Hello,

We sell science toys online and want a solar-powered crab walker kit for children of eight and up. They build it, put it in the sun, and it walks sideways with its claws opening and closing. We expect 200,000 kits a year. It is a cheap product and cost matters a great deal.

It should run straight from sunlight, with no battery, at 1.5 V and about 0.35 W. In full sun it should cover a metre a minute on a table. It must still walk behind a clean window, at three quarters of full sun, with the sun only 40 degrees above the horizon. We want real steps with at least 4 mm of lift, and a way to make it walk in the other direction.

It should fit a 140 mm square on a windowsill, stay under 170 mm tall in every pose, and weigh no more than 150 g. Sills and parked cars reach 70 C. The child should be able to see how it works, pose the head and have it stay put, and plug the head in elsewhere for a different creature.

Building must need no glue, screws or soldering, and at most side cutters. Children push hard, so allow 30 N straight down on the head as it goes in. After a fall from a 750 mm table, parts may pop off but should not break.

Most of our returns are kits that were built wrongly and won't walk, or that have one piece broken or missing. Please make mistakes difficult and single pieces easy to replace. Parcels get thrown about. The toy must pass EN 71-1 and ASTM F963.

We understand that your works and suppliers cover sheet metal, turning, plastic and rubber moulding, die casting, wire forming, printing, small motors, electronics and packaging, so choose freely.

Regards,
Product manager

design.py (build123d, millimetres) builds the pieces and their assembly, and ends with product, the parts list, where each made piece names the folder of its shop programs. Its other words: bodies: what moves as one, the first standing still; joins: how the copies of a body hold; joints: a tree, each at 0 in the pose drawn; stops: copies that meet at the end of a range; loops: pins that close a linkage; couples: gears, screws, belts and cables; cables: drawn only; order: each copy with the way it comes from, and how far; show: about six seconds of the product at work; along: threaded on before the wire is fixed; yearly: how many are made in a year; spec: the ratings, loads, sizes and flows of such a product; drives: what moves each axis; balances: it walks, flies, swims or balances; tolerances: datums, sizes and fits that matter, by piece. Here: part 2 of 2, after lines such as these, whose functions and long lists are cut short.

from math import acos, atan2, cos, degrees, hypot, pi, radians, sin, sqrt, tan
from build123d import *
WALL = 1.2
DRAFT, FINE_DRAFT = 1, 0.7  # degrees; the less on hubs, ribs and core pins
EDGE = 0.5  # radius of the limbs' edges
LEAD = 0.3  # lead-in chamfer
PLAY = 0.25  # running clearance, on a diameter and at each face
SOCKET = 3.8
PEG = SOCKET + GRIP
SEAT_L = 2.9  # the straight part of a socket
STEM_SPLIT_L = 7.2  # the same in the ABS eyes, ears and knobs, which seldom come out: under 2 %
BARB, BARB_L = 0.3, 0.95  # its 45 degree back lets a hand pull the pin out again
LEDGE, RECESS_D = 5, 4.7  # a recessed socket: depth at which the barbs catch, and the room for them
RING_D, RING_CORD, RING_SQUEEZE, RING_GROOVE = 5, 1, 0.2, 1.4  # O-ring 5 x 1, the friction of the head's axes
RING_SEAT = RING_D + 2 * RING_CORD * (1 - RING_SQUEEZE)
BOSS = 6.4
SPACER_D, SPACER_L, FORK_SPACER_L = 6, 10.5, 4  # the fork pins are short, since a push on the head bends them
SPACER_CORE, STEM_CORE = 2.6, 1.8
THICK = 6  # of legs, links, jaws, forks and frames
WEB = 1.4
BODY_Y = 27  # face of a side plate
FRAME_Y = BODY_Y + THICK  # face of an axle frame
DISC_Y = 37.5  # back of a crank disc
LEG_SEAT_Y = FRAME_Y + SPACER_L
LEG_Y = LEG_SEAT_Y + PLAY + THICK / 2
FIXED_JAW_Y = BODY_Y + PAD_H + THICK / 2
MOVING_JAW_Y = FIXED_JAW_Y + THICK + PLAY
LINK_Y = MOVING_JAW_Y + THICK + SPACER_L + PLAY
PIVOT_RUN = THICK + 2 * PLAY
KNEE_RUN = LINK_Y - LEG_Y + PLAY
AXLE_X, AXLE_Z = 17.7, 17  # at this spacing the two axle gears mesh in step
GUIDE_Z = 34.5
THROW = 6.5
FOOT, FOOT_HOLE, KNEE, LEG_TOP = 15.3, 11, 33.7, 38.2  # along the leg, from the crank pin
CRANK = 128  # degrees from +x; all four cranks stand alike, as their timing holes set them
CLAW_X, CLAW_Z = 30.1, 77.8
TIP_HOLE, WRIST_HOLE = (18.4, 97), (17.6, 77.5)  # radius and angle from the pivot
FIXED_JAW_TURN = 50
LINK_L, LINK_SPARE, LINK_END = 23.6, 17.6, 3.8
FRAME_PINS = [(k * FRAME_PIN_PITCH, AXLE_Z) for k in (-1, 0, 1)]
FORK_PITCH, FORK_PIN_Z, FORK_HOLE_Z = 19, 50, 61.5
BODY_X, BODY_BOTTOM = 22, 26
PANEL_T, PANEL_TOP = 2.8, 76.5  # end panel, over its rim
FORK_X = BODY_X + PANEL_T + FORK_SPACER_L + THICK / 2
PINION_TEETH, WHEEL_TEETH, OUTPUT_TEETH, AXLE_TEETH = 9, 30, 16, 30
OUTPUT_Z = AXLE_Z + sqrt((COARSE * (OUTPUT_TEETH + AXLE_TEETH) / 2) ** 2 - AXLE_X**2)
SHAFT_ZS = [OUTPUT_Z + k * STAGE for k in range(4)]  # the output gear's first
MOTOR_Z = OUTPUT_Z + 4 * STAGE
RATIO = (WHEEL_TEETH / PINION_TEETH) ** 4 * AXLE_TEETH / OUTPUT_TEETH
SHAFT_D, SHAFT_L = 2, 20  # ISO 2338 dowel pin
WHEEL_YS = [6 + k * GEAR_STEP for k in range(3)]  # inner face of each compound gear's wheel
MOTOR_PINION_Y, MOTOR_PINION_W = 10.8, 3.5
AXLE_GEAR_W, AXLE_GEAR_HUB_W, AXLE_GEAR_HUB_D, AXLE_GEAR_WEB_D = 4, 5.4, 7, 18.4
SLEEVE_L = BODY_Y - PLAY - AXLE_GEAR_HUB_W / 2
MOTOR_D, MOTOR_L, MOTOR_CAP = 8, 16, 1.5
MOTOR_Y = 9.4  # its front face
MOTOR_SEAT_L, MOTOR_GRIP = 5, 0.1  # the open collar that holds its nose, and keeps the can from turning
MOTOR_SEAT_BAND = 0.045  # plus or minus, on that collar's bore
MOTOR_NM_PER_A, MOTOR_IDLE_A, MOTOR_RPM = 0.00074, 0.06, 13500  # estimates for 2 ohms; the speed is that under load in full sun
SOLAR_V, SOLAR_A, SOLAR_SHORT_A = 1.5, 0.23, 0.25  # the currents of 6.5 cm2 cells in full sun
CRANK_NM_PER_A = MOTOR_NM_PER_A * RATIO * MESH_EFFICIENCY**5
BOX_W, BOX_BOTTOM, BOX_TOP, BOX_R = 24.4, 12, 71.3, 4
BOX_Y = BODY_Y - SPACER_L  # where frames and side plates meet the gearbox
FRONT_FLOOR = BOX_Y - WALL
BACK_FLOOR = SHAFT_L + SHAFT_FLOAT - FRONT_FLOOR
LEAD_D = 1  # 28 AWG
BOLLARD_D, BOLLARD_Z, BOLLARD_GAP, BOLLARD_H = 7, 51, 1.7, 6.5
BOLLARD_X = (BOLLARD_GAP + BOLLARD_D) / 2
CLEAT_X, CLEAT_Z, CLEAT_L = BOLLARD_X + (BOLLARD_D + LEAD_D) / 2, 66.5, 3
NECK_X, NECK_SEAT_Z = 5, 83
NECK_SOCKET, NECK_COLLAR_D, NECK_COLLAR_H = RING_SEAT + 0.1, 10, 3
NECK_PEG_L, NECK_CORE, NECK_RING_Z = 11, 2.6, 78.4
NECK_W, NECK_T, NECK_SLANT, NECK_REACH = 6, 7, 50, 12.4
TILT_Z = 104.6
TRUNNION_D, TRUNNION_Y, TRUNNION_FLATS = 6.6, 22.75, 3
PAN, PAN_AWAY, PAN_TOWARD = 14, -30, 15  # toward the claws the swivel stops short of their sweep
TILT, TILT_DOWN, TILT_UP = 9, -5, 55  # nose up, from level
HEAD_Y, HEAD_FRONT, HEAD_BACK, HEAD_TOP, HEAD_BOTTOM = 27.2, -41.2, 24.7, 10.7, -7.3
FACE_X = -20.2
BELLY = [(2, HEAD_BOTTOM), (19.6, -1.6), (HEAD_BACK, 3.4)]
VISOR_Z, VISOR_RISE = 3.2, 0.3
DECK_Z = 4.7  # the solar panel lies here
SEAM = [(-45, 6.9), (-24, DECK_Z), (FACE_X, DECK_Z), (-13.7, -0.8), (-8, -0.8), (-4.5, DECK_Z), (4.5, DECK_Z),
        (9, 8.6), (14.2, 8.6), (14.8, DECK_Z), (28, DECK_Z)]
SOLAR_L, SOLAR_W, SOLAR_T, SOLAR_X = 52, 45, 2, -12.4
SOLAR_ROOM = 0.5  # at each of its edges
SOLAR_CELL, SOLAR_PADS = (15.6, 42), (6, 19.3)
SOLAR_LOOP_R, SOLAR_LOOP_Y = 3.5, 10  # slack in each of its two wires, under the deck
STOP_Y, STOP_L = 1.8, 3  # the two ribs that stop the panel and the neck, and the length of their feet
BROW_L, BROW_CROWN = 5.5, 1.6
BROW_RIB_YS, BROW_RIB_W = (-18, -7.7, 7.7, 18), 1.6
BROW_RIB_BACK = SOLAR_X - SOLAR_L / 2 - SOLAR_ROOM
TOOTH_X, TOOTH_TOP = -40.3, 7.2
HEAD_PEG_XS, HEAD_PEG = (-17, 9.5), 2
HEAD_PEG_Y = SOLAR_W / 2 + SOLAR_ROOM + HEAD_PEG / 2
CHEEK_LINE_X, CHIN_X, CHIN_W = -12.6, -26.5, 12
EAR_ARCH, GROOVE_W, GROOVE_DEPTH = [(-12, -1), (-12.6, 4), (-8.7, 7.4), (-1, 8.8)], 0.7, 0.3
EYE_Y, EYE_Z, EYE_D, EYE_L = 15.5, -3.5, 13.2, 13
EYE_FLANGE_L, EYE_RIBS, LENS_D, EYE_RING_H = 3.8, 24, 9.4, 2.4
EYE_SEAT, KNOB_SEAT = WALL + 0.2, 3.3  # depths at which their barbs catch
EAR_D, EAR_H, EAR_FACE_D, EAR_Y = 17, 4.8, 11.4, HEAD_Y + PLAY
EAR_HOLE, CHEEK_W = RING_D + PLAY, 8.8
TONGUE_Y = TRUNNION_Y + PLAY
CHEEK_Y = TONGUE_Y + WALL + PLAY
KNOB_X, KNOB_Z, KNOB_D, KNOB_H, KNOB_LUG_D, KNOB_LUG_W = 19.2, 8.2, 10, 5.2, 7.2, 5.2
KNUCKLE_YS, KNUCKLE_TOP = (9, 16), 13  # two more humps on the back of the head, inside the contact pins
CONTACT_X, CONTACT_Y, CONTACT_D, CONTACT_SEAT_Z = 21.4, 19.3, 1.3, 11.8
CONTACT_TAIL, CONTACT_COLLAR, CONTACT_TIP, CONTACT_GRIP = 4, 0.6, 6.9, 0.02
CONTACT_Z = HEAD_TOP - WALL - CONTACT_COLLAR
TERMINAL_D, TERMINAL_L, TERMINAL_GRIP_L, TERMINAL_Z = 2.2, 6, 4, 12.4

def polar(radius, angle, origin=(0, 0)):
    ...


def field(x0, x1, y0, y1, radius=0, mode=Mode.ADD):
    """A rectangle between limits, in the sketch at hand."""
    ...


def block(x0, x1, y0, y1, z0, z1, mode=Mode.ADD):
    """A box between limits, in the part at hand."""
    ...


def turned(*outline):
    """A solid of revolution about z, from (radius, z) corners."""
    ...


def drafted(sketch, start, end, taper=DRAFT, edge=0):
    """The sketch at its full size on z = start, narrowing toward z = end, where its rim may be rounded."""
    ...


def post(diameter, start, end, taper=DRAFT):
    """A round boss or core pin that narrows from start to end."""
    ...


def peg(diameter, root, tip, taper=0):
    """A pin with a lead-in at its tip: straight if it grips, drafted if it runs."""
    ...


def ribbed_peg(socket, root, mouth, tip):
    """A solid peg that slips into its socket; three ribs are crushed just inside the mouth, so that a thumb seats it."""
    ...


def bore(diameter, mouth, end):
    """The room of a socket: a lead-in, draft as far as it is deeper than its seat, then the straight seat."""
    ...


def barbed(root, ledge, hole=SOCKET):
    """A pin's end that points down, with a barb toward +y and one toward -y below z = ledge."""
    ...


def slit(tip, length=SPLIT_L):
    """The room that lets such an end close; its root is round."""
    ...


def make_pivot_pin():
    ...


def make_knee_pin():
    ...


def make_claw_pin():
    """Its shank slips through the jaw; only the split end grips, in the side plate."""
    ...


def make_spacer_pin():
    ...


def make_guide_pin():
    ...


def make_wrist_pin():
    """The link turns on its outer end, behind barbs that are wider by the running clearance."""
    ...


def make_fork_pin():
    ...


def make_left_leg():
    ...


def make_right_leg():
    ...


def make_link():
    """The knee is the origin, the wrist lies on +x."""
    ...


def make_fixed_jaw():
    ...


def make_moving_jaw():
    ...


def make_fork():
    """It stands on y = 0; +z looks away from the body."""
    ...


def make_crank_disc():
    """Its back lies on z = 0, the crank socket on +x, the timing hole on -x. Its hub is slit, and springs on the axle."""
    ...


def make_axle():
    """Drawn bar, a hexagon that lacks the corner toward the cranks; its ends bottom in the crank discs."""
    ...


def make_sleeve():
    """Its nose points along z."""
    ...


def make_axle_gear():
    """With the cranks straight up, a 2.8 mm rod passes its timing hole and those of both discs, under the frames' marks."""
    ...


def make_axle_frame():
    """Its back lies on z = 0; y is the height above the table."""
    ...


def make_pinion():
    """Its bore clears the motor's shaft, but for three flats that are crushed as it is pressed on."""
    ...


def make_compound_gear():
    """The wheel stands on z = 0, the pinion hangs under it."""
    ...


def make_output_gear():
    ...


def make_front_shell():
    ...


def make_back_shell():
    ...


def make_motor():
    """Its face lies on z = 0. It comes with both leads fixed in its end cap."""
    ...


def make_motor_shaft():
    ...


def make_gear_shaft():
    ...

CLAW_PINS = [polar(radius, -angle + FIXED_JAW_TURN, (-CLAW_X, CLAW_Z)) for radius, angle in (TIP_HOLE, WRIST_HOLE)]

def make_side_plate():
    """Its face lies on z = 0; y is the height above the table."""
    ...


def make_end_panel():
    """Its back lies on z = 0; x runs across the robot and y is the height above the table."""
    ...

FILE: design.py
# ================================================================ neck and head
def make_neck():
    """It swivels about its y, which is the height above the table; the head tilts about a line along z."""
    trunnion, bend = (-NECK_REACH, TILT_Z), (0, TILT_Z - NECK_REACH * tan(radians(NECK_SLANT)))
    collar_top, tip = NECK_SEAT_Z + NECK_COLLAR_H, NECK_SEAT_Z - NECK_PEG_L

    def arm(width, foot, end):
        half, mitre = width / 2, width / 2 * tan(radians(45 - NECK_SLANT / 2))
        with BuildSketch() as outline:
            Polygon((-half, foot), (half, foot), (half, bend[1] + mitre), polar(half, 90 - NECK_SLANT, end),
                    polar(half, 270 - NECK_SLANT, end), (-half, bend[1] - mitre), align=None)
        return outline.sketch

    with BuildPart() as neck:
        with BuildSketch(Plane.XZ.offset(-NECK_SEAT_Z)) as collar:  # a sector, whose ends stop the swivel
            Circle(NECK_COLLAR_D / 2)
            Polygon((0, 0), polar(NECK_COLLAR_D, 90 + PAN_TOWARD), polar(NECK_COLLAR_D, 180), polar(NECK_COLLAR_D, 270 + PAN_AWAY),
                    align=None, mode=Mode.INTERSECT)
        extrude(collar.sketch, NECK_COLLAR_H, dir=(0, 1, 0))
        with Locations(Rot(-90, 0, 0)):
            add(post(NECK_SOCKET - PLAY, NECK_SEAT_Z, collar_top, taper=0))
            add(peg(NECK_SOCKET - PLAY, NECK_SEAT_Z, tip, taper=FINE_DRAFT))
            low, high = NECK_RING_Z - RING_GROOVE / 2, NECK_RING_Z + RING_GROOVE / 2
            add(turned((RING_D / 2, low), (NECK_SOCKET, low - 0.1), (NECK_SOCKET, high + 0.1), (RING_D / 2, high)), mode=Mode.SUBTRACT)
            add(post(NECK_CORE, tip, collar_top - WALL, taper=FINE_DRAFT), mode=Mode.SUBTRACT)
        with BuildSketch() as keyed:  # the flats keep the ears from turning
            Circle(SOCKET / 2)
            Rectangle(SOCKET, TRUNNION_FLATS, mode=Mode.INTERSECT)
        for way in (1, -1):
            ledge = TRUNNION_Y - LEDGE
            add(drafted(arm(NECK_W, collar_top - 0.1, trunnion), 0, way * NECK_T / 2))
            with Locations(trunnion):
                add(post(TRUNNION_D, 0, way * TRUNNION_Y, taper=FINE_DRAFT))
                add(drafted(keyed.sketch, way * ledge, way * TRUNNION_Y, taper=-FINE_DRAFT), mode=Mode.SUBTRACT)
                add(drafted(keyed.sketch, way * (ledge - WEB), way * WEB / 2, taper=FINE_DRAFT), mode=Mode.SUBTRACT)
                block(-TRUNNION_D, TRUNNION_D, -TRUNNION_FLATS / 2, TRUNNION_FLATS / 2, way * ledge, way * (ledge - WEB), Mode.SUBTRACT)  # for their barbs
            core = arm(NECK_W - 2 * WALL - 0.4, collar_top + 0.3, polar(TRUNNION_D / 2 + 0.3, -NECK_SLANT, trunnion))
            add(drafted(core, way * NECK_COLLAR_D / 2, way * WEB / 2), mode=Mode.SUBTRACT)
    return neck.part


def make_friction_ring():
    with BuildPart() as ring:
        Torus((RING_D + RING_CORD) / 2, RING_CORD / 2)
    return ring.part


def across(*outline, width=2 * HEAD_Y + 4):
    """A side view of the head, (x, z) corners, drawn out across it."""
    with BuildPart() as solid:
        with BuildSketch(Plane.XZ):
            Polygon(*outline, align=None)
        extrude(amount=width / 2, both=True)
    return solid.part


def seam_side(z, width=2 * HEAD_Y + 4):
    """All that lies between the head's seam and the height z."""
    return across(*SEAM, (SEAM[-1][0], z), (SEAM[0][0], z), width=width)


def head_outline(inset=0, front=HEAD_FRONT):
    with BuildSketch() as outline:
        field(front, HEAD_BACK - inset, inset - HEAD_Y, HEAD_Y - inset, 0.8)
    return outline.sketch


def neck_edge(tilt, side):
    """Slope and height at x = 0 of the neck's back (side 1) or front (side -1), as the tilted head sees it."""
    angle = radians(tilt - NECK_SLANT)
    return tan(angle), side * NECK_W / 2 / cos(angle)


def brow_gaps():
    """From and to of the five openings between the ribs of the brow."""
    ends = [WALL - HEAD_Y, *(y + side * BROW_RIB_W / 2 for y in BROW_RIB_YS for side in (-1, 1)), HEAD_Y - WALL]
    return list(zip(ends[::2], ends[1::2]))


def crown(top, half):
    """The arch of the brow, seen from the front."""
    with BuildSketch(Plane.YZ) as arch:
        with BuildLine():
            ThreePointArc((-half, top), (0, top + BROW_CROWN), (half, top))
            Polyline((half, top), (half, top - 0.7), (-half, top - 0.7), (-half, top))
        make_face()
    return arch.sketch


def ear_hole():
    """Along z, from the middle of the head: the bearing of the ear's journal, then the seat of its friction ring."""
    r, seat = EAR_HOLE / 2, RING_SEAT / 2
    return turned((0, CHEEK_Y - 0.1), (r, CHEEK_Y - 0.1), (r, HEAD_Y - RING_GROOVE), (seat, HEAD_Y - RING_GROOVE), (seat, HEAD_Y - LEAD),
                  (seat + LEAD, HEAD_Y), (0, HEAD_Y))


HEAD_PEGS = [(x, side * HEAD_PEG_Y) for x in HEAD_PEG_XS for side in (1, -1)]


def make_head_top():
    under, hold = HEAD_TOP - WALL, DECK_Z + SOLAR_T + PLAY
    window_y, window_back, brow_back = SOLAR_W / 2 - 1, SOLAR_X + SOLAR_L / 2 - 1, HEAD_FRONT + BROW_L
    stop_x = SOLAR_X + SOLAR_L / 2 + SOLAR_ROOM
    slope, height = neck_edge(TILT_UP, 1)

    with BuildPart() as top:
        add(drafted(head_outline(), -1, HEAD_TOP))
        extrude(Pos(HEAD_FRONT + 0.2, 0, 0) * crown(HEAD_TOP, HEAD_Y - 1), BROW_L - 0.2, dir=(1, 0, 0))
        add(drafted(head_outline(WALL, HEAD_FRONT - 2), -1, under), mode=Mode.SUBTRACT)
        extrude(Pos(HEAD_FRONT, 0, 0) * crown(under, HEAD_Y - 2), BROW_L, dir=(1, 0, 0), mode=Mode.SUBTRACT)
        add(seam_side(-5), mode=Mode.SUBTRACT)
        with BuildSketch() as keeper:  # holds the solar panel down
            field(brow_back + 0.3, window_back + WALL, -window_y - WALL, window_y + WALL)
        add(drafted(keeper.sketch, under, hold))
        with BuildSketch() as window:
            field(brow_back - 0.1, window_back, -window_y, window_y)
        add(drafted(window.sketch, HEAD_TOP + 2, hold - 1), mode=Mode.SUBTRACT)
        for y in BROW_RIB_YS:
            with BuildSketch() as rib:
                field(HEAD_FRONT + 0.3, BROW_RIB_BACK, y - BROW_RIB_W / 2, y + BROW_RIB_W / 2)
            root = under + BROW_CROWN * (1 - (y / HEAD_Y) ** 2) + 0.4
            add(drafted(rib.sketch, root, VISOR_Z + VISOR_RISE))
            with BuildSketch() as tail:
                field(BROW_RIB_BACK - 1, brow_back - EDGE, y - WALL / 2, y + WALL / 2)
            add(drafted(tail.sketch, root, hold))
        for x, y in HEAD_PEGS:
            side = 1 if y > 0 else -1
            with BuildSketch() as bridge:
                field(x - 1.5, x + 1.5, side * (window_y + WALL / 2), side * (HEAD_Y - WALL / 2))
            with BuildPart():
                add(drafted(bridge.sketch, under, hold))
                with Locations((0, side * (HEAD_Y - PLAY), 0)):  # room for the base's wall
                    add(seam_side(-5, 2 * WALL), mode=Mode.SUBTRACT)
            with Locations(Pos(x, y) * Rot(0, 0, 90 - side * 90)):
                add(ribbed_peg(HEAD_PEG, hold, DECK_Z, DECK_Z - SEAT_L))
        for y in (STOP_Y, -STOP_Y):  # two ribs behind the solar panel; the neck meets their feet as the head looks up
            with BuildSketch() as rib:
                field(window_back + WALL / 2, HEAD_BACK - WALL / 2, y - WALL / 2, y + WALL / 2)
            add(drafted(rib.sketch, under, hold, taper=FINE_DRAFT))
            with BuildSketch() as stop:
                field(stop_x, stop_x + STOP_L, y - WALL / 2, y + WALL / 2)
            add(drafted(stop.sketch, under, height + slope * (stop_x + STOP_L), taper=FINE_DRAFT))
        for side in (1, -1):
            with BuildSketch() as lug:
                field(KNOB_X - KNOB_LUG_D / 2, HEAD_BACK - WALL / 2, side * (HEAD_Y - KNOB_SEAT), side * (HEAD_Y - WALL / 2))
            add(drafted(lug.sketch, under, DECK_Z))
            with BuildSketch() as root:  # a tongue on the ear's journal locks the top to the base
                field(-CHEEK_W / 2, CHEEK_W / 2, side * (window_y + WALL / 2), side * (TONGUE_Y + WALL + 0.1))
            with BuildSketch() as tongue:
                field(0.1 - CHEEK_W / 2, CHEEK_W / 2 - 0.1, side * TONGUE_Y, side * (TONGUE_Y + WALL + 0.05))
            add(drafted(root.sketch, under, hold))
            add(drafted(tongue.sketch, hold, -CHEEK_W / 2, taper=FINE_DRAFT))
            with Locations(Rot(-side * 90, 0, 0)):
                add(bore(EAR_HOLE, TONGUE_Y + WALL + 0.1, TONGUE_Y), mode=Mode.SUBTRACT)
            with BuildSketch(Plane.XZ.offset(-side * (HEAD_Y - 0.25))) as hump:
                with Locations((KNOB_X, KNOB_Z)):
                    Circle(KNOB_LUG_D / 2)
                field(0, HEAD_BACK, under, 2 * HEAD_TOP, mode=Mode.INTERSECT)
            extrude(hump.sketch, KNOB_LUG_W - 0.25, dir=(0, -side, 0))
            for inset, mode in ((0, Mode.ADD), (WALL, Mode.SUBTRACT)):  # the knuckle is hollow from below
                with BuildSketch(Plane.XZ.offset(-side * (KNUCKLE_YS[0] + inset))) as knuckle:
                    with Locations((KNOB_X, KNUCKLE_TOP - KNOB_LUG_D / 2)):
                        Circle(KNOB_LUG_D / 2 - inset)
                    field(0, HEAD_BACK, under, 2 * HEAD_TOP, mode=Mode.INTERSECT)
                extrude(knuckle.sketch, KNUCKLE_YS[1] - KNUCKLE_YS[0] - 2 * inset, dir=(0, side, 0), mode=mode)
            with Locations(Pos(KNOB_X, 0, KNOB_Z) * Rot(-side * 90, 0, 0)):
                add(bore(SOCKET, HEAD_Y - 0.1, HEAD_Y - KNOB_SEAT), mode=Mode.SUBTRACT)
            block(KNOB_X - RECESS_D / 2, KNOB_X + RECESS_D / 2, side * (HEAD_Y - KNOB_SEAT), side * (HEAD_Y - KNOB_SEAT - WEB),
                  under, KNOB_Z + SOCKET / 2 + 0.1, Mode.SUBTRACT)  # room for the knob's barbs
            with Locations((CONTACT_X, side * CONTACT_Y)):
                add(post(4, under, CONTACT_SEAT_Z))
                add(bore(CONTACT_D - CONTACT_GRIP, under, CONTACT_SEAT_Z), mode=Mode.SUBTRACT)
            with BuildSketch(Plane.XZ.offset(-side * HEAD_Y)) as arch:  # groove round the ear
                Polygon(*EAR_ARCH, *((x + GROOVE_W, z - GROOVE_W / 2) for x, z in reversed(EAR_ARCH[1:])), (EAR_ARCH[0][0] + GROOVE_W, -1), align=None)
            extrude(arch.sketch, GROOVE_DEPTH, dir=(0, -side, 0), mode=Mode.SUBTRACT)
    return top.part


def make_head_base():
    floor, visor_front = HEAD_BOTTOM + WALL, VISOR_Z + VISOR_RISE
    slope, height = neck_edge(TILT_DOWN, -1)
    belly_slope = (BELLY[1][1] - BELLY[0][1]) / (BELLY[1][0] - BELLY[0][0])
    with BuildPart() as base:
        add(drafted(head_outline(front=TOOTH_X), DECK_Z + 4, HEAD_BOTTOM))
        add(across((TOOTH_X - 1, HEAD_TOP), (TOOTH_X - 1, visor_front), (FACE_X, VISOR_Z), (FACE_X, HEAD_BOTTOM), *BELLY, (HEAD_BACK, HEAD_TOP)),
            mode=Mode.INTERSECT)
        add(seam_side(HEAD_TOP + 1), mode=Mode.SUBTRACT)
        block(FACE_X, FACE_X + WALL, WALL + PLAY - HEAD_Y, HEAD_Y - WALL - PLAY, 0, DECK_Z)
        with BuildPart(mode=Mode.SUBTRACT):  # the room inside
            add(drafted(head_outline(WALL, TOOTH_X - 2), DECK_Z + 4, floor))
            add(across((TOOTH_X - 3, HEAD_TOP), (TOOTH_X - 3, DECK_Z), (FACE_X + WALL, DECK_Z), (FACE_X + WALL + 0.2, floor), (BELLY[0][0] - 0.2, floor),
                       (BELLY[1][0] - 0.7, BELLY[1][1] + 1.15), (HEAD_BACK - 1, BELLY[2][1] + 0.85), (HEAD_BACK - 1, HEAD_TOP)), mode=Mode.INTERSECT)
        for low, high in brow_gaps():  # teeth between the ribs of the brow
            low, high = max(low + PLAY, WALL + 0.4 - HEAD_Y), min(high - PLAY, HEAD_Y - WALL - 0.4)
            block(TOOTH_X + 0.1, BROW_RIB_BACK, low, high, DECK_Z, TOOTH_TOP)
            block(TOOTH_X - 1, TOOTH_X + 0.5, low + 0.8, high - 0.8, DECK_Z - 0.3, TOOTH_TOP, Mode.SUBTRACT)
        for y in BROW_RIB_YS:
            block(TOOTH_X - 1, BROW_RIB_BACK, y - BROW_RIB_W / 2 - PLAY, y + BROW_RIB_W / 2 + PLAY, 0, DECK_Z, Mode.SUBTRACT)
        with BuildPart():  # rings round the eyes, and the chin between them
            with Locations(*(Pos(FACE_X, y, EYE_Z) * Rot(0, -90, 0) for y in (EYE_Y, -EYE_Y))):
                r = EYE_D / 2 + PLAY
                add(turned((r, 0), (r + WALL, 0), (r + WALL - 0.1, EYE_RING_H), (r + 0.1, EYE_RING_H)))
            block(HEAD_FRONT, FACE_X, -HEAD_Y, HEAD_Y, HEAD_BOTTOM, VISOR_Z + 0.5, Mode.INTERSECT)
            add(across((FACE_X, HEAD_BOTTOM), (FACE_X, floor + 0.2), (CHIN_X, floor), (CHIN_X, HEAD_BOTTOM + 0.2), width=CHIN_W))
        for side in (1, -1):
            with Locations(Pos(FACE_X, side * EYE_Y, EYE_Z) * Rot(0, -90, 0)):
                add(bore(SOCKET, 0, -EYE_SEAT - 0.1), mode=Mode.SUBTRACT)
            with Locations((0, side * CONTACT_Y)):  # takes the push of a terminal on the contact pin
                add(across((CONTACT_X - WALL, DECK_Z), (CONTACT_X - WALL - 0.1, 0), (HEAD_BACK - 0.6, BELLY[2][1] + 0.4), (HEAD_BACK - 0.6, DECK_Z), width=WALL))
            with BuildSketch() as cheek:  # bearing of the tilt axis
                field(-CHEEK_W / 2, CHEEK_W / 2, side * CHEEK_Y, side * (HEAD_Y - WALL + 0.15))
            add(drafted(cheek.sketch, floor - 0.2, DECK_Z, taper=FINE_DRAFT))
            with Locations(Rot(-side * 90, 0, 0)):
                add(ear_hole(), mode=Mode.SUBTRACT)
            add(turned((0, HEAD_BOTTOM), (0.5, HEAD_BOTTOM), (0.35, DECK_Z), (0, DECK_Z)).moved(Pos(CHEEK_LINE_X, side * (HEAD_Y - 0.1))), mode=Mode.SUBTRACT)
        for x, y in HEAD_PEGS:  # sockets for the top, which also carry the solar panel
            side, foot = 1 if y > 0 else -1, floor + max(x - BELLY[0][0], 0) * belly_slope
            with BuildSketch() as pillar:
                field(x - 2.3, x + 2.3, side * (HEAD_PEG_Y - 2.6), side * (HEAD_Y - WALL / 2))
            with BuildPart():
                add(drafted(pillar.sketch, HEAD_BOTTOM, DECK_Z, taper=FINE_DRAFT))
                add(across((FACE_X, HEAD_TOP), (FACE_X, floor - 0.5), (BELLY[0][0], floor - 0.5), (BELLY[1][0], BELLY[1][1] + 0.8), (BELLY[1][0], HEAD_TOP)),
                    mode=Mode.INTERSECT)
                with Locations((0, side * (HEAD_Y - PLAY), 0)):  # room for the top's skirt
                    add(seam_side(HEAD_TOP, 2 * WALL), mode=Mode.SUBTRACT)
            with Locations((x, y)):
                add(bore(HEAD_PEG, DECK_Z, DECK_Z - LEAD - SEAT_L), mode=Mode.SUBTRACT)
                add(post(HEAD_PEG - 0.1, DECK_Z - 1, foot + 0.4), mode=Mode.SUBTRACT)
        # the neck's way out; the neck meets its front end as the head looks down
        block((floor - height) / slope, HEAD_BACK + 1, -NECK_T / 2 - 0.5, NECK_T / 2 + 0.5, HEAD_BOTTOM, HEAD_TOP, Mode.SUBTRACT)
    return base.part


def make_eye():
    """It stands on z = 0 and looks along z."""
    r, barrel, lens, ledge = EYE_D / 2, EYE_D / 2 - 0.4, LENS_D / 2, -EYE_SEAT
    with BuildPart() as eye:
        add(turned((0, 0), (r, 0), (r - 0.07, EYE_FLANGE_L), (barrel, EYE_FLANGE_L), (barrel - 0.2, EYE_L - 0.3), (barrel - 0.5, EYE_L), (0, EYE_L)))
        with BuildSketch() as rib:
            field(barrel - 0.5, r - 0.1, -0.55, 0.55)
        with PolarLocations(0, EYE_RIBS):
            add(drafted(rib.sketch, EYE_FLANGE_L, EYE_L - 1.2))
        with BuildSketch(Plane.XZ) as bezel:  # the lens lies sunk in it
            with BuildLine():
                Polyline((0, EYE_L - 0.4), (0, EYE_L), (lens + 0.1, EYE_L), (lens, EYE_L - 1.3))
                TangentArc((0, EYE_L - 0.4), (lens, EYE_L - 1.3), tangent=(1, 0))
            make_face()
        revolve(bezel.sketch, Axis.Z, mode=Mode.SUBTRACT)
        add(post(2 * (r - WALL - 0.2), 0, EYE_L - 2.6), mode=Mode.SUBTRACT)
        add(post(PEG, 0, EYE_L - 2.6, taper=-FINE_DRAFT))  # stem
        add(barbed(0, ledge))
        add(slit(ledge - BARB_L, STEM_SPLIT_L), mode=Mode.SUBTRACT)
        add(post(STEM_CORE, ledge - BARB_L, EYE_L - 3, taper=FINE_DRAFT), mode=Mode.SUBTRACT)
    return eye.part


def make_ear():
    """It stands on z = 0; the head tilts on its journal."""
    journal_end = TRUNNION_Y - EAR_Y
    ledge = journal_end - LEDGE
    with BuildPart() as ear:
        add(post(EAR_D, 0, EAR_H))
        fillet(ear.edges().sort_by(Axis.Z)[-1], EDGE)
        add(post(EAR_FACE_D, EAR_H, EAR_H - 0.4, taper=20), mode=Mode.SUBTRACT)
        add(post(EAR_D - 2 * WALL, 0, EAR_H - WALL - 0.4), mode=Mode.SUBTRACT)
        add(post(RING_D + RING_CORD, 0, EAR_H - WALL, taper=-FINE_DRAFT))  # stem, journal and keyed end
        add(peg(RING_D, 0, journal_end))
        add(barbed(0, ledge))
        for side in (1, -1):
            block(side * TRUNNION_FLATS / 2, side * BOSS, -BOSS, BOSS, journal_end, ledge - BARB_L, Mode.SUBTRACT)
        add(slit(ledge - BARB_L, STEM_SPLIT_L), mode=Mode.SUBTRACT)
        add(post(STEM_CORE, ledge - BARB_L, 1.5, taper=FINE_DRAFT), mode=Mode.SUBTRACT)
    return ear.part


def make_knob():
    ledge = -KNOB_SEAT
    with BuildPart() as knob:
        add(post(KNOB_D, 0, KNOB_H))
        fillet(knob.edges().sort_by(Axis.Z)[-1], 2.2)
        with Locations(Pos(0, 0, KNOB_H), Pos(0, 0, KNOB_H) * Rot(0, 0, 90)):
            Box(KNOB_D, 0.8, 0.8, mode=Mode.SUBTRACT)
        add(post(KNOB_D - 2 * WALL - 0.2, 0, KNOB_H - 2.2), mode=Mode.SUBTRACT)
        add(post(PEG, 0, KNOB_H - 2, taper=-FINE_DRAFT))  # stem
        add(barbed(0, ledge))
        add(slit(ledge - BARB_L, STEM_SPLIT_L), mode=Mode.SUBTRACT)
    return knob.part


def solar_cells():
    with BuildSketch(Plane.XY.offset(SOLAR_T)) as cells:
        with GridLocations(SOLAR_CELL[0] + 0.6, 0, 3, 1):
            Rectangle(*SOLAR_CELL)
    return cells.sketch


def make_solar_panel():
    with BuildPart() as panel:
        with BuildSketch():
            RectangleRounded(SOLAR_L, SOLAR_W, 1.5)
        extrude(amount=SOLAR_T)
        extrude(solar_cells(), -0.3, mode=Mode.SUBTRACT)
    return panel.part


def make_solar_cells():
    with BuildPart() as cells:
        extrude(solar_cells(), -0.3)
    return cells.part


def make_contact_pin():
    """A 1.3 mm solder pin; its collar stands on z = 0, under the head's top, where it takes the pull of the terminal."""
    with BuildPart() as pin:
        add(peg(CONTACT_D, 0, -CONTACT_TAIL))
        add(post(2.4, 0, CONTACT_COLLAR, taper=0))
        add(peg(CONTACT_D, 0, CONTACT_COLLAR + CONTACT_TIP))
    return pin.part


def make_terminal():
    """The push-on socket for it, with a crimp barrel for the lead."""
    with BuildPart() as terminal:
        add(turned((0, 0), (TERMINAL_D / 2, 0), (TERMINAL_D / 2, TERMINAL_GRIP_L + 0.3), (0.8, TERMINAL_GRIP_L + 0.7), (0.8, TERMINAL_L), (0, TERMINAL_L)))
        add(bore(CONTACT_D - CONTACT_GRIP, 0, TERMINAL_GRIP_L), mode=Mode.SUBTRACT)
    return terminal.part


def near(x, z, out, turn=0):
    """A piece whose z looks toward -y, out from the middle plane; turn is anticlockwise as seen from there."""
    return Pos(x, -out, z) * Rot(90, 0, 0) * Rot(0, 0, turn)


def far(x, z, out, turn=0):
    """The same, turned over to look toward +y."""
    return near(x, z, -out, turn) * Rot(0, 180, 0)


def outward(x, z, y):
    """A spacer pin that points away from the middle plane; its slits are upright, which is the way it bears most."""
    return Pos(x, y, z) * Rot(0, 0, 90 if y > 0 else -90)


def facing(way, x):
    """An end panel or fork that looks along way * x."""
    return Plane((way * x, 0, 0), x_dir=(0, way, 0), z_dir=(way, 0, 0)).location


def bearing(start, end):
    return degrees(atan2(end[1] - start[1], end[0] - start[0]))


def meshed(angle, count, toward, other_count):
    """The angle of a gear that meshes with one at the given angle, and lies from it in the direction toward."""
    return toward + 180 + 180 / other_count - (angle - toward) * count / other_count


def linkage(side, crank):
    """Places and angles of one end's leg, link and claw; side is -1 at the front and 1 at the rear."""
    guide, pivot = (side * AXLE_X, GUIDE_Z), (side * CLAW_X, CLAW_Z)
    pin = polar(THROW, crank, (side * AXLE_X, AXLE_Z))
    lean = bearing(pin, guide)
    knee = polar(KNEE, lean, pin)
    span, lever = hypot(knee[0] - pivot[0], knee[1] - pivot[1]), WRIST_HOLE[0]
    swing = bearing(pivot, knee) + side * degrees(acos((lever**2 + span**2 - LINK_L**2) / (2 * lever * span)))
    wrist = polar(lever, swing, pivot)
    return dict(axle=(side * AXLE_X, AXLE_Z), crank=crank, pin=pin, guide=guide, lean=lean, knee=knee, pivot=pivot, swing=swing, wrist=wrist)


OUTPUT_ANGLE = meshed(CRANK, AXLE_TEETH, bearing((-AXLE_X, AXLE_Z), (0, OUTPUT_Z)), OUTPUT_TEETH)
REAR_MESH = meshed(OUTPUT_ANGLE, OUTPUT_TEETH, bearing((0, OUTPUT_Z), (AXLE_X, AXLE_Z)), AXLE_TEETH)
REAR_CRANK = REAR_MESH + round((CRANK - REAR_MESH) * AXLE_TEETH / 360) * 360 / AXLE_TEETH  # within a degree of the front one
GEAR_ANGLES = [OUTPUT_ANGLE]  # then the three compound gears and the motor
for _ in range(4):
    GEAR_ANGLES.append(meshed(GEAR_ANGLES[-1], WHEEL_TEETH, 90, PINION_TEETH))
FRONT, REAR = ENDS = linkage(-1, CRANK), linkage(1, REAR_CRANK)
CRANKS = [(place, end, turn) for end in ENDS for place, turn in ((near, 0), (far, 180))]
SWIVEL = Pos(NECK_X, 0, 0) * Rot(0, 0, PAN)
TRUNNION = SWIVEL * Pos(-NECK_REACH, 0, TILT_Z)
HEAD = TRUNNION * Rot(0, TILT, 0)


def on_head(x, y, z):
    return list((HEAD * Pos(x, y, z)).position)


def head_way(x, y, z):
    return list((HEAD * Pos(x, y, z)).position - HEAD.position)


if __name__ == "__main__":
    pivot_pin, knee_pin, claw_pin, spacer, fork_pin = make_pivot_pin(), make_knee_pin(), make_claw_pin(), make_spacer_pin(), make_fork_pin()
    left_leg, right_leg, link, fixed_jaw, moving_jaw = make_left_leg(), make_right_leg(), make_link(), make_fixed_jaw(), make_moving_jaw()
    disc, axle, sleeve, axle_gear, frame, fork = make_crank_disc(), make_axle(), make_sleeve(), make_axle_gear(), make_axle_frame(), make_fork()
    compound_gear, gear_shaft, side_plate, end_panel = make_compound_gear(), make_gear_shaft(), make_side_plate(), make_end_panel()
    guide_pin, wrist_pin, ring = make_guide_pin(), make_wrist_pin(), make_friction_ring()
    eye, ear, knob, contact_pin, terminal = make_eye(), make_ear(), make_knob(), make_contact_pin(), make_terminal()
    both, sides = (near, far), (-1, 1)
    assembly = Compound(children=[
        near(0, 0, 0) * make_front_shell(),  # Front shell-1
        far(0, 0, 0) * make_back_shell(),  # Back shell-1
        near(0, MOTOR_Z, MOTOR_Y) * make_motor(),  # Motor-1
        near(0, MOTOR_Z, MOTOR_Y) * make_motor_shaft(),  # Motor shaft-1
        near(0, MOTOR_Z, MOTOR_PINION_Y, GEAR_ANGLES[4]) * make_pinion(),  # Pinion-1
        *[near(0, z, FRONT_FLOOR - SHAFT_L) * gear_shaft for z in SHAFT_ZS],  # Gear shaft
        *[near(0, SHAFT_ZS[k], WHEEL_YS[k - 1], GEAR_ANGLES[k]) * compound_gear for k in (3, 2, 1)],  # Compound gear
        near(0, OUTPUT_Z, 0, OUTPUT_ANGLE) * make_output_gear(),  # Output gear-1
        *[place(0, 0, BODY_Y) * side_plate for place in both],  # Side plate
        *[facing(way, BODY_X) * end_panel for way in sides],  # End panel
        *[place(0, 0, BODY_Y) * frame for place in both],  # Axle frame
        *[outward(x, z, side * (BOX_Y + SPACER_L / 2)) * spacer for side in sides for x, z in FRAME_PINS],  # Spacer pin
        *[outward(*end["guide"], side * (FRAME_Y + SPACER_L / 2)) * guide_pin for end in ENDS for side in sides],  # Guide pin
        *[outward(*end["wrist"], -MOVING_JAW_Y - (THICK + SPACER_L) / 2) * wrist_pin for end in ENDS],  # Wrist pin
        *[near(*end["axle"], 0, end["crank"]) * axle for end in ENDS],  # Axle
        *[far(*end["axle"], 0, end["crank"] + 180) * axle_gear for end in ENDS],  # Axle gear
        *[place(*end["axle"], (AXLE_GEAR_HUB_W + PLAY + SLEEVE_L) / 2) * sleeve for end in ENDS for place in both],  # Sleeve
        *[place(*end["axle"], DISC_Y, end["crank"] + turn) * disc for place, end, turn in CRANKS],  # Crank disc
        near(*FRONT["pin"], LEG_Y, FRONT["lean"] - 90) * left_leg,  # Left leg-1
        far(*REAR["pin"], LEG_Y, REAR["lean"] - 90) * left_leg,  # Left leg-2
        near(*REAR["pin"], LEG_Y, REAR["lean"] - 90) * right_leg,  # Right leg-1
        far(*FRONT["pin"], LEG_Y, FRONT["lean"] - 90) * right_leg,  # Right leg-2
        *[place(*end["pin"], LEG_SEAT_Y + PIVOT_RUN) * pivot_pin for place, end, _ in CRANKS],  # Pivot pin
        *[near(*end["pivot"], FIXED_JAW_Y + THICK / 2 + PIVOT_RUN) * pivot_pin for end in ENDS],  # Pivot pin
        far(*FRONT["pivot"], -FIXED_JAW_Y, FIXED_JAW_TURN) * fixed_jaw,  # Fixed jaw-1
        near(*REAR["pivot"], FIXED_JAW_Y, -FIXED_JAW_TURN) * fixed_jaw,  # Fixed jaw-2
        *[near(-side * x, z, FIXED_JAW_Y + THICK / 2) * claw_pin for side in sides for x, z in CLAW_PINS],  # Claw pin
        near(*FRONT["pivot"], MOVING_JAW_Y, FRONT["swing"] - WRIST_HOLE[1]) * moving_jaw,  # Moving jaw-1
        far(*REAR["pivot"], -MOVING_JAW_Y, REAR["swing"] + WRIST_HOLE[1]) * moving_jaw,  # Moving jaw-2
        *[near(*end["knee"], LINK_Y, bearing(end["knee"], end["wrist"])) * link for end in ENDS],  # Link
        *[near(*end["knee"], LEG_Y + THICK / 2 + KNEE_RUN) * knee_pin for end in ENDS],  # Knee pin
        *[Pos(way * (BODY_X + PANEL_T + FORK_SPACER_L / 2), side * FORK_PITCH, FORK_PIN_Z) * fork_pin for way in sides for side in sides],  # Fork pin
        *[facing(way, FORK_X) * fork for way in sides],  # Fork
        SWIVEL * near(0, 0, 0) * make_neck(),  # Neck-1
        *[TRUNNION * place(0, 0, EAR_Y, 90) * ear for place in both],  # Ear
        *[TRUNNION * place(0, 0, HEAD_Y - RING_GROOVE / 2) * ring for place in both],  # Friction ring
        Pos(NECK_X, 0, NECK_RING_Z) * ring,  # Friction ring-3
        HEAD * make_head_base(),  # Head base-1
        HEAD * make_head_top(),  # Head top-1
        HEAD * Pos(SOLAR_X, 0, DECK_Z) * make_solar_panel(),  # Solar panel-1
        HEAD * Pos(SOLAR_X, 0, DECK_Z) * make_solar_cells(),  # Solar cells-1
        *[HEAD * Pos(FACE_X, side * EYE_Y, EYE_Z) * Rot(0, -90, 0) * eye for side in sides],  # Eye
        *[HEAD * place(KNOB_X, KNOB_Z, HEAD_Y, 90) * knob for place in both],  # Knob
        *[HEAD * Pos(CONTACT_X, side * CONTACT_Y, CONTACT_Z) * contact_pin for side in sides],  # Contact pin
        *[HEAD * Pos(CONTACT_X, side * CONTACT_Y, TERMINAL_Z) * terminal for side in sides],  # Terminal
    ])

# ================================================================ the product
GREY, BLACK, BLUE = "#8b8d8f plastic", "#1b1b1d plastic", "#12b5dc plastic"
MOULDED = {  # name: material, finish
    **dict.fromkeys(["Side plate", "Axle frame", "Left leg", "Right leg", "Fixed jaw", "Moving jaw", "Link", "Fork",
                     "Neck", "Ear", "Head top", "Knob"], ("ABS", GREY)),
    **dict.fromkeys(["Crank disc", "Head base", "Eye"], ("ABS", BLACK)),
    **dict.fromkeys(["Spacer pin", "Guide pin", "Wrist pin", "Fork pin", "Pivot pin", "Knee pin", "Claw pin"], ("acetal (POM)", BLUE)),
    "Sleeve": ("ABS", BLUE),
    **dict.fromkeys(["Front shell", "Back shell"], ("ABS", "clear")),
    **dict.fromkeys(["Pinion", "Compound gear", "Output gear"], ("acetal (POM)", "white plastic")),
    "Axle gear": ("acetal (POM)", GREY),
    "End panel": ("ABS", "#f5821a clear plastic"),
}
MOTOR = "small coreless brushed DC motor 0816, 1.2 V, 14000 rpm, no-load 60 mA at most, with leads"
SOLAR = "small solar panel 1.5 V 0.35 W, 52 x 45 x 2, epoxy"
PINS = [0, -1, 0]  # direction of all pivots of the drive
NEAR, FAR, FRONT_WAY, REAR_WAY, UP, DOWN = [0, -1, 0], [0, 1, 0], [-1, 0, 0], [1, 0, 0], [0, 0, 1], [0, 0, -1]
LEGS = {  # body: its end, its side, its crank
    "front near leg": (FRONT, -1, "front crank"), "front far leg": (FRONT, 1, "front crank"),
    "rear near leg": (REAR, -1, "rear crank"), "rear far leg": (REAR, 1, "rear crank"),
}
CLAWS = {"front": FRONT, "rear": REAR}


def copies(name, *numbers):
    return [f"{name}-{n}" for n in numbers]


def pressed(names, *into):
    return [[name, other, "press"] for name in names for other in into]


def snapped(names, *into):
    return [[name, other, "snap"] for name in names for other in into]


def spot(place, y):
    return [place[0], y, place[1]]


def hinge(name, on, at, axis=PINS, moves=None, **more):
    return {"name": name, "type": "hinge", "on": on, "moves": moves or name, "at": at, "axis": axis, **more}


def put(names, way, travel=30):
    return {"put": names, "from": way, "travel": travel}


def to_motor(side):
    """A lead's way down through its cleat, half round its bollard, up through the pinch and into the motor's end cap."""
    cap, level, bend = MOTOR_L - MOTOR_Y, BACK_FLOOR + WALL + BOLLARD_H - 2 * LEAD_D, (BOLLARD_D + LEAD_D) / 2
    outer, inner = side * CLEAT_X, side * LEAD_D / 2
    return [["body", [outer, level, z], DOWN] for z in (BOX_TOP + 2, CLEAT_Z, BOLLARD_Z)] + [
        ["body", [side * BOLLARD_X, level, BOLLARD_Z - bend], [-side, 0, 0]],
        ["body", [inner, level, BOLLARD_Z], UP],
        ["body", [inner, level, MOTOR_Z - 3 * LEAD_D], UP],
        ["body", [inner, level - 3 * LEAD_D, MOTOR_Z], NEAR],
        ["body", [inner, cap, MOTOR_Z], NEAR]]


def to_contact(side):
    """A wire's way from the panel's pad, through a loop of slack, to the tail of its contact pin."""
    (x, y), r, z = SOLAR_PADS, SOLAR_LOOP_R, DECK_Z - LEAD_D / 2
    way = [((x, y, z), (0, -1)), ((x, SOLAR_LOOP_Y, z - 0.5), (0, -1)), ((x + r, SOLAR_LOOP_Y - r, z - 0.5), (1, 0)),
           ((x + 2 * r, SOLAR_LOOP_Y, z - 0.5), (0, 1)), ((x + 2 * r, CONTACT_Y - r, z - 0.5), (0, 1)), ((x + 3 * r, CONTACT_Y, z + 0.6), (1, 0)),
           ((CONTACT_X - CONTACT_D / 2, CONTACT_Y, CONTACT_Z - CONTACT_TAIL + 0.7), (1, 0))]
    return [["head", on_head(x, side * y, z), head_way(dx, side * dy, 0)] for (x, y, z), (dx, dy) in way]


product = {
    "name": "Crab-Bot solar walker",
    "yearly": 200000,
    "pieces": {
        **{name: {"folder": name.lower().replace(" ", "_"), "material": material, "finish": finish} for name, (material, finish) in MOULDED.items()},
        "Axle": {"folder": "axle", "material": "mild steel S235", "finish": "zinc steel"},
        "Gear shaft": {"bought": "ISO2338 2x20"},
        "Friction ring": {"bought": "ORING 5x1", "material": "rubber EPDM"},
        "Motor": {"bought": MOTOR, "material": "steel", "finish": "zinc steel", "grams": 3.4},
        "Motor shaft": {"bought": MOTOR, "material": "steel", "finish": "steel", "grams": 0.12},
        "Solar panel": {"bought": SOLAR, "material": "fibreglass and epoxy", "finish": "black plastic", "grams": 6.8},
        "Solar cells": {"bought": SOLAR, "material": "silicon", "finish": "#2a2c33 plastic", "grams": 1.2},
        "Contact pin": {"bought": "solder pin 1.3 mm with collar, 3 A", "material": "brass", "finish": "tinned", "grams": 0.14},
        "Terminal": {"bought": "push-on crimp terminal for 1.3 mm pin, 3 A", "material": "brass", "finish": "tinned", "grams": 0.1},
    },
    "bodies": {
        "body": ["Front shell-1"],
        "motor": ["Motor shaft-1", "Pinion-1"],
        "first gear": ["Compound gear-1"],
        "second gear": ["Compound gear-2"],
        "third gear": ["Compound gear-3"],
        "output gear": ["Output gear-1"],
        # the sleeves lie loose on their axles, and needn't turn with them
        "front crank": ["Axle-1", "Axle gear-1", *copies("Sleeve", 1, 2), *copies("Crank disc", 1, 2), *copies("Pivot pin", 1, 2)],
        "rear crank": ["Axle-2", "Axle gear-2", *copies("Sleeve", 3, 4), *copies("Crank disc", 3, 4), *copies("Pivot pin", 3, 4)],
        "front near leg": ["Left leg-1", "Knee pin-1"],
        "front far leg": ["Right leg-2"],
        "rear near leg": ["Right leg-1", "Knee pin-2"],
        "rear far leg": ["Left leg-2"],
        "front link": ["Link-1"],
        "rear link": ["Link-2"],
        "front claw": ["Moving jaw-1", "Wrist pin-1"],
        "rear claw": ["Moving jaw-2", "Wrist pin-2"],
        "neck": ["Neck-1", "Ear-1", "Ear-2", *copies("Friction ring", 1, 2, 3)],  # a ring may slip on either face
        "head": ["Head base-1", "Head top-1", "Solar panel-1", "Solar cells-1", *copies("Eye", 1, 2), *copies("Knob", 1, 2),
                 *copies("Contact pin", 1, 2), *copies("Terminal", 1, 2)],
    },
    "joins": [
        # Ribbed pegs and slip-fit tabs only locate the shells, side plates and end panels; the barbs of the fork pins keep them together.
        *pressed(["Back shell-1", "Side plate-1"], "Front shell-1"),
        *pressed(["Side plate-2"], "Back shell-1"),
        *snapped(copies("Fork pin", 1, 3), "Side plate-1"),
        *snapped(copies("Fork pin", 2, 4), "Side plate-2"),
        *pressed(["Pinion-1"], "Motor shaft-1"),
        *pressed(["Motor-1"], "Front shell-1"),
        *snapped(copies("Spacer pin", 1, 2, 3), "Front shell-1", "Axle frame-1"),
        *snapped(copies("Spacer pin", 4, 5, 6), "Back shell-1", "Axle frame-2"),
        *snapped(copies("Guide pin", 1, 3), "Axle frame-1"),
        *snapped(copies("Guide pin", 2, 4), "Axle frame-2"),
        *(join for n in (1, 2, 3, 4) for join in snapped([f"Pivot pin-{n}"], f"Crank disc-{n}")),
        *(join for n in (1, 2) for join in [
            *pressed(copies("Crank disc", 2 * n - 1, 2 * n), f"Axle-{n}"),
            *pressed(copies("Fork pin", 2 * n - 1, 2 * n), f"End panel-{n}"),
            *snapped(copies("Fork pin", 2 * n - 1, 2 * n), f"Fork-{n}"),
            *snapped(copies("Claw pin", 2 * n - 1, 2 * n), "Side plate-1"),
            *snapped([f"Pivot pin-{n + 4}"], f"Fixed jaw-{n}"),
            *snapped([f"Wrist pin-{n}"], f"Moving jaw-{n}"),  # the link snaps over its other end, and turns behind the barbs
            *snapped([f"Ear-{n}"], "Neck-1"),
            *snapped([f"Eye-{n}"], "Head base-1"),
            *snapped([f"Knob-{n}"], "Head top-1"),
            *pressed([f"Contact pin-{n}"], "Head top-1"),
            *pressed([f"Terminal-{n}"], f"Contact pin-{n}"),  # a sprung socket that a hand pulls off
        ]),
        *snapped(["Knee pin-1"], "Left leg-1"),
        *snapped(["Knee pin-2"], "Right leg-1"),
        *pressed(["Head top-1"], "Head base-1"),  # its pegs locate it; the ears lock it
    ],
    "joints": [
        *(hinge(f"{name} crank", "body", spot(end["axle"], 0)) for name, end in CLAWS.items()),
        hinge("output gear", "body", [0, 0, OUTPUT_Z]),
        *(hinge(name, "body", [0, -y, z]) for name, y, z in zip(("third gear", "second gear", "first gear"), WHEEL_YS, SHAFT_ZS[1:])),
        hinge("motor", "body", [0, -MOTOR_Y, MOTOR_Z]),
        *(hinge(name, crank, spot(end["pin"], side * LEG_Y)) for name, (end, side, crank) in LEGS.items()),
        *(hinge(f"{name} knee", f"{name} near leg", spot(end["knee"], -LINK_Y), moves=f"{name} link") for name, end in CLAWS.items()),
        *(hinge(f"{name} claw", "body", spot(end["pivot"], -MOVING_JAW_Y)) for name, end in CLAWS.items()),
        hinge("head swivel", "body", [NECK_X, 0, NECK_SEAT_Z], UP, "neck", range=[PAN_AWAY - PAN, PAN_TOWARD - PAN], holds_by=["Friction ring-3", "Front shell-1"]),
        hinge("head tilt", "neck", on_head(0, 0, 0), head_way(0, 1, 0), "head", range=[TILT_DOWN - TILT, TILT_UP - TILT], holds_by=["Friction ring-1", "Head base-1"]),
    ],
    "stops": [
        {"joint": "head swivel", "at": PAN_TOWARD - PAN, "between": ["Neck-1", "Front shell-1"]},
        {"joint": "head swivel", "at": PAN_AWAY - PAN, "between": ["Neck-1", "Front shell-1"]},
        {"joint": "head tilt", "at": TILT_DOWN - TILT, "between": ["Head base-1", "Neck-1"]},
        {"joint": "head tilt", "at": TILT_UP - TILT, "between": ["Head top-1", "Neck-1"]},
    ],
    "loops": [
        *({"between": [name, "body"], "type": "slot", "at": spot(end["guide"], side * LEG_Y), "axis": PINS, "along": spot(polar(1, end["lean"]), 0)}
          for name, (end, side, _) in LEGS.items()),
        *({"between": [f"{name} link", f"{name} claw"], "at": spot(end["wrist"], -LINK_Y), "axis": PINS} for name, end in CLAWS.items()),
    ],
    "couples": [
        {"follows": "output gear", "drive": "front crank", "ratio": -AXLE_TEETH / OUTPUT_TEETH, "between": ["Output gear-1", "Axle gear-1"]},
        {"follows": "rear crank", "drive": "output gear", "ratio": -OUTPUT_TEETH / AXLE_TEETH, "between": ["Axle gear-2", "Output gear-1"]},
        *({"follows": fast, "drive": slow, "ratio": -WHEEL_TEETH / PINION_TEETH, "between": [pinion, wheel]} for fast, slow, pinion, wheel in [
            ("third gear", "output gear", "Compound gear-3", "Output gear-1"),
            ("second gear", "third gear", "Compound gear-2", "Compound gear-3"),
            ("first gear", "second gear", "Compound gear-1", "Compound gear-2"),
            ("motor", "first gear", "Pinion-1", "Compound gear-1"),
        ]),
    ],
    # The panel's current limits the torque. Lifting the robot, with friction, asks 0.010 N m of the cranks.
    "drives": [{"joint": "front crank", "by": ["Motor-1", "Motor shaft-1"], "rated": round(CRANK_NM_PER_A * (SOLAR_A - MOTOR_IDLE_A), 3),
                "peak": round(CRANK_NM_PER_A * (SOLAR_SHORT_A - MOTOR_IDLE_A), 3), "speed": round(MOTOR_RPM * 6 / RATIO)}],
    "balances": True,  # it walks; at rest it stands on its forks or feet
    # Supply: one rail, the solar panel, 1.5 V and 0.23 A in full sun, 0.25 A shorted, which needs no fuse. Its plus and minus pads
    # are wired to the two contact pins; the motor's own red and black lead end in the terminals that plug onto these. There is
    # no driver, sensor or switch: swapping the terminals reverses the walk, and shade or a pulled terminal stops it.
    "cables": [
        *({"d": LEAD_D, "finish": finish, "through": to_contact(side)} for side, finish in ((-1, "red plastic"), (1, "black plastic"))),
        {"d": LEAD_D, "finish": "#c81e3c plastic", "through": [
            ["head", on_head(CONTACT_X, -CONTACT_Y, TERMINAL_Z + TERMINAL_L), head_way(0, 0, 1)],
            ["head", [41, -12, 130.5], [1, 0.2, 0]],
            ["head", [57, -8, 117], [0, 0.2, -1]],
            ["body", [40, -1, 89.5], [-1, 0.4, -0.4]],
            ["body", [16, 7, 81.5], [-1, 0.5, -0.4]],
            *to_motor(1)]},
        {"d": LEAD_D, "finish": "black plastic", "through": [
            ["head", on_head(CONTACT_X, CONTACT_Y, TERMINAL_Z + TERMINAL_L), head_way(0, 0, 1)],
            ["head", on_head(33, 34, 16), head_way(0.5, 0.6, -1)],
            ["body", [28, 52, 92], [-0.3, 0, -1]],
            ["body", [6, 30, 85], [-1, -1, -0.1]],
            *to_motor(-1)]},
    ],
    "order": [  # the body is built lying on its near side, so that every shaft stands upright
        {"put": ["Front shell-1"]},
        put(["Side plate-1"], NEAR), put(copies("Spacer pin", 1, 2, 3), NEAR), put(["Axle frame-1"], NEAR),
        put(copies("Gear shaft", 1, 2, 3, 4), FAR),
        *(put([gear], FAR) for gear in (*copies("Compound gear", 1, 2, 3), "Output gear-1")),
        {"group": "motor", "steps": [{"put": ["Motor-1", "Motor shaft-1"]}, put(["Pinion-1"], NEAR, 10)]},
        put(["@motor"], FAR),
        # each axle stands in its near disc, whose hub runs in the frame; the gears are timed while the gearbox is open
        {"group": "front axle", "steps": [{"put": ["Crank disc-1"]}, put(["Axle-1"], FAR, 10)]},
        {"group": "rear axle", "steps": [{"put": ["Crank disc-3"]}, put(["Axle-2"], FAR, 10)]},
        put(["@front axle"], NEAR, 75), put(["@rear axle"], NEAR, 75),
        put(copies("Sleeve", 1, 3), FAR, 70), put(copies("Axle gear", 1, 2), FAR, 45),
        put(["Back shell-1"], FAR, 50),  # over the motor's leads, which are then laid round the bollards
        put(copies("Sleeve", 2, 4), FAR, 40),
        put(["Side plate-2"], FAR), put(copies("Spacer pin", 4, 5, 6), FAR), put(["Axle frame-2"], FAR),
        put(copies("Crank disc", 2, 4), FAR),
        put(["End panel-1"], FRONT_WAY), put(copies("Fork pin", 1, 2), FRONT_WAY), put(["Fork-1"], FRONT_WAY),
        put(["End panel-2"], REAR_WAY), put(copies("Fork pin", 3, 4), REAR_WAY), put(["Fork-2"], REAR_WAY),
        put(copies("Guide pin", 1, 3), NEAR), put(["Left leg-1", "Right leg-1"], NEAR), put(copies("Pivot pin", 1, 3), NEAR),
        put(copies("Guide pin", 2, 4), FAR), put(["Left leg-2", "Right leg-2"], FAR), put(copies("Pivot pin", 2, 4), FAR),
        put(copies("Fixed jaw", 1, 2), UP, 45), put(copies("Claw pin", 1, 3), NEAR), put(copies("Claw pin", 2, 4), NEAR),
        put(copies("Moving jaw", 1, 2), UP, 45), put(copies("Pivot pin", 5, 6), NEAR), put(copies("Wrist pin", 1, 2), NEAR),
        put(copies("Link", 1, 2), NEAR), put(copies("Knee pin", 1, 2), NEAR),
        {"group": "face", "steps": [
            {"put": ["Head base-1"]},
            put(copies("Eye", 1, 2), head_way(-1, 0, 0)),
            {"put": ["Neck-1"], "path": [head_way(0, 0, 9), head_way(40, 0, 0)]},
            put(["Friction ring-3"], DOWN, 10)]},
        {"group": "head", "steps": [  # built upside down; the panel comes with the contact pins soldered to its wires, and they go in cold
            {"put": ["Head top-1"]},
            put(["Solar panel-1", "Solar cells-1"], head_way(0, 0, -1), 15),
            put(copies("Contact pin", 1, 2), head_way(0, 0, -1), 15),
            put(["@face"], head_way(0, 0, -1), 20),
            put(["Friction ring-1"], head_way(0, -1, 0), 10), put(["Friction ring-2"], head_way(0, 1, 0), 10),
            put(["Ear-1", "Knob-1"], head_way(0, -1, 0), 15), put(["Ear-2", "Knob-2"], head_way(0, 1, 0), 15)]},
        put(["@head"], UP),
        put(copies("Terminal", 1, 2), head_way(0, 0, 1), 10),
    ],
    "show": [
        {"move": {"head swivel": -30, "head tilt": 30}, "seconds": 1},
        {"move": {"front crank": 1080}, "seconds": 4, "steady": True},
        {"move": {"head swivel": 0, "head tilt": 0}, "seconds": 1},
    ],
    "tolerances": {
        "Front shell": {"features": [{"at": [0, MOTOR_Z + (MOTOR_D - MOTOR_GRIP) / 2, MOTOR_Y - SEAT_L / 2], "size": [-MOTOR_SEAT_BAND, MOTOR_SEAT_BAND]}]},
    },
    "spec": {
        "grams": 120,
        "volts": SOLAR_V, "watts": round(SOLAR_V * SOLAR_A, 2),
        "loads": [{"on": "Neck-1", "newtons": 30, "way": DOWN, "at": on_head(0, 0, 0)}],  # a child's hand plugs the head in
    },
}
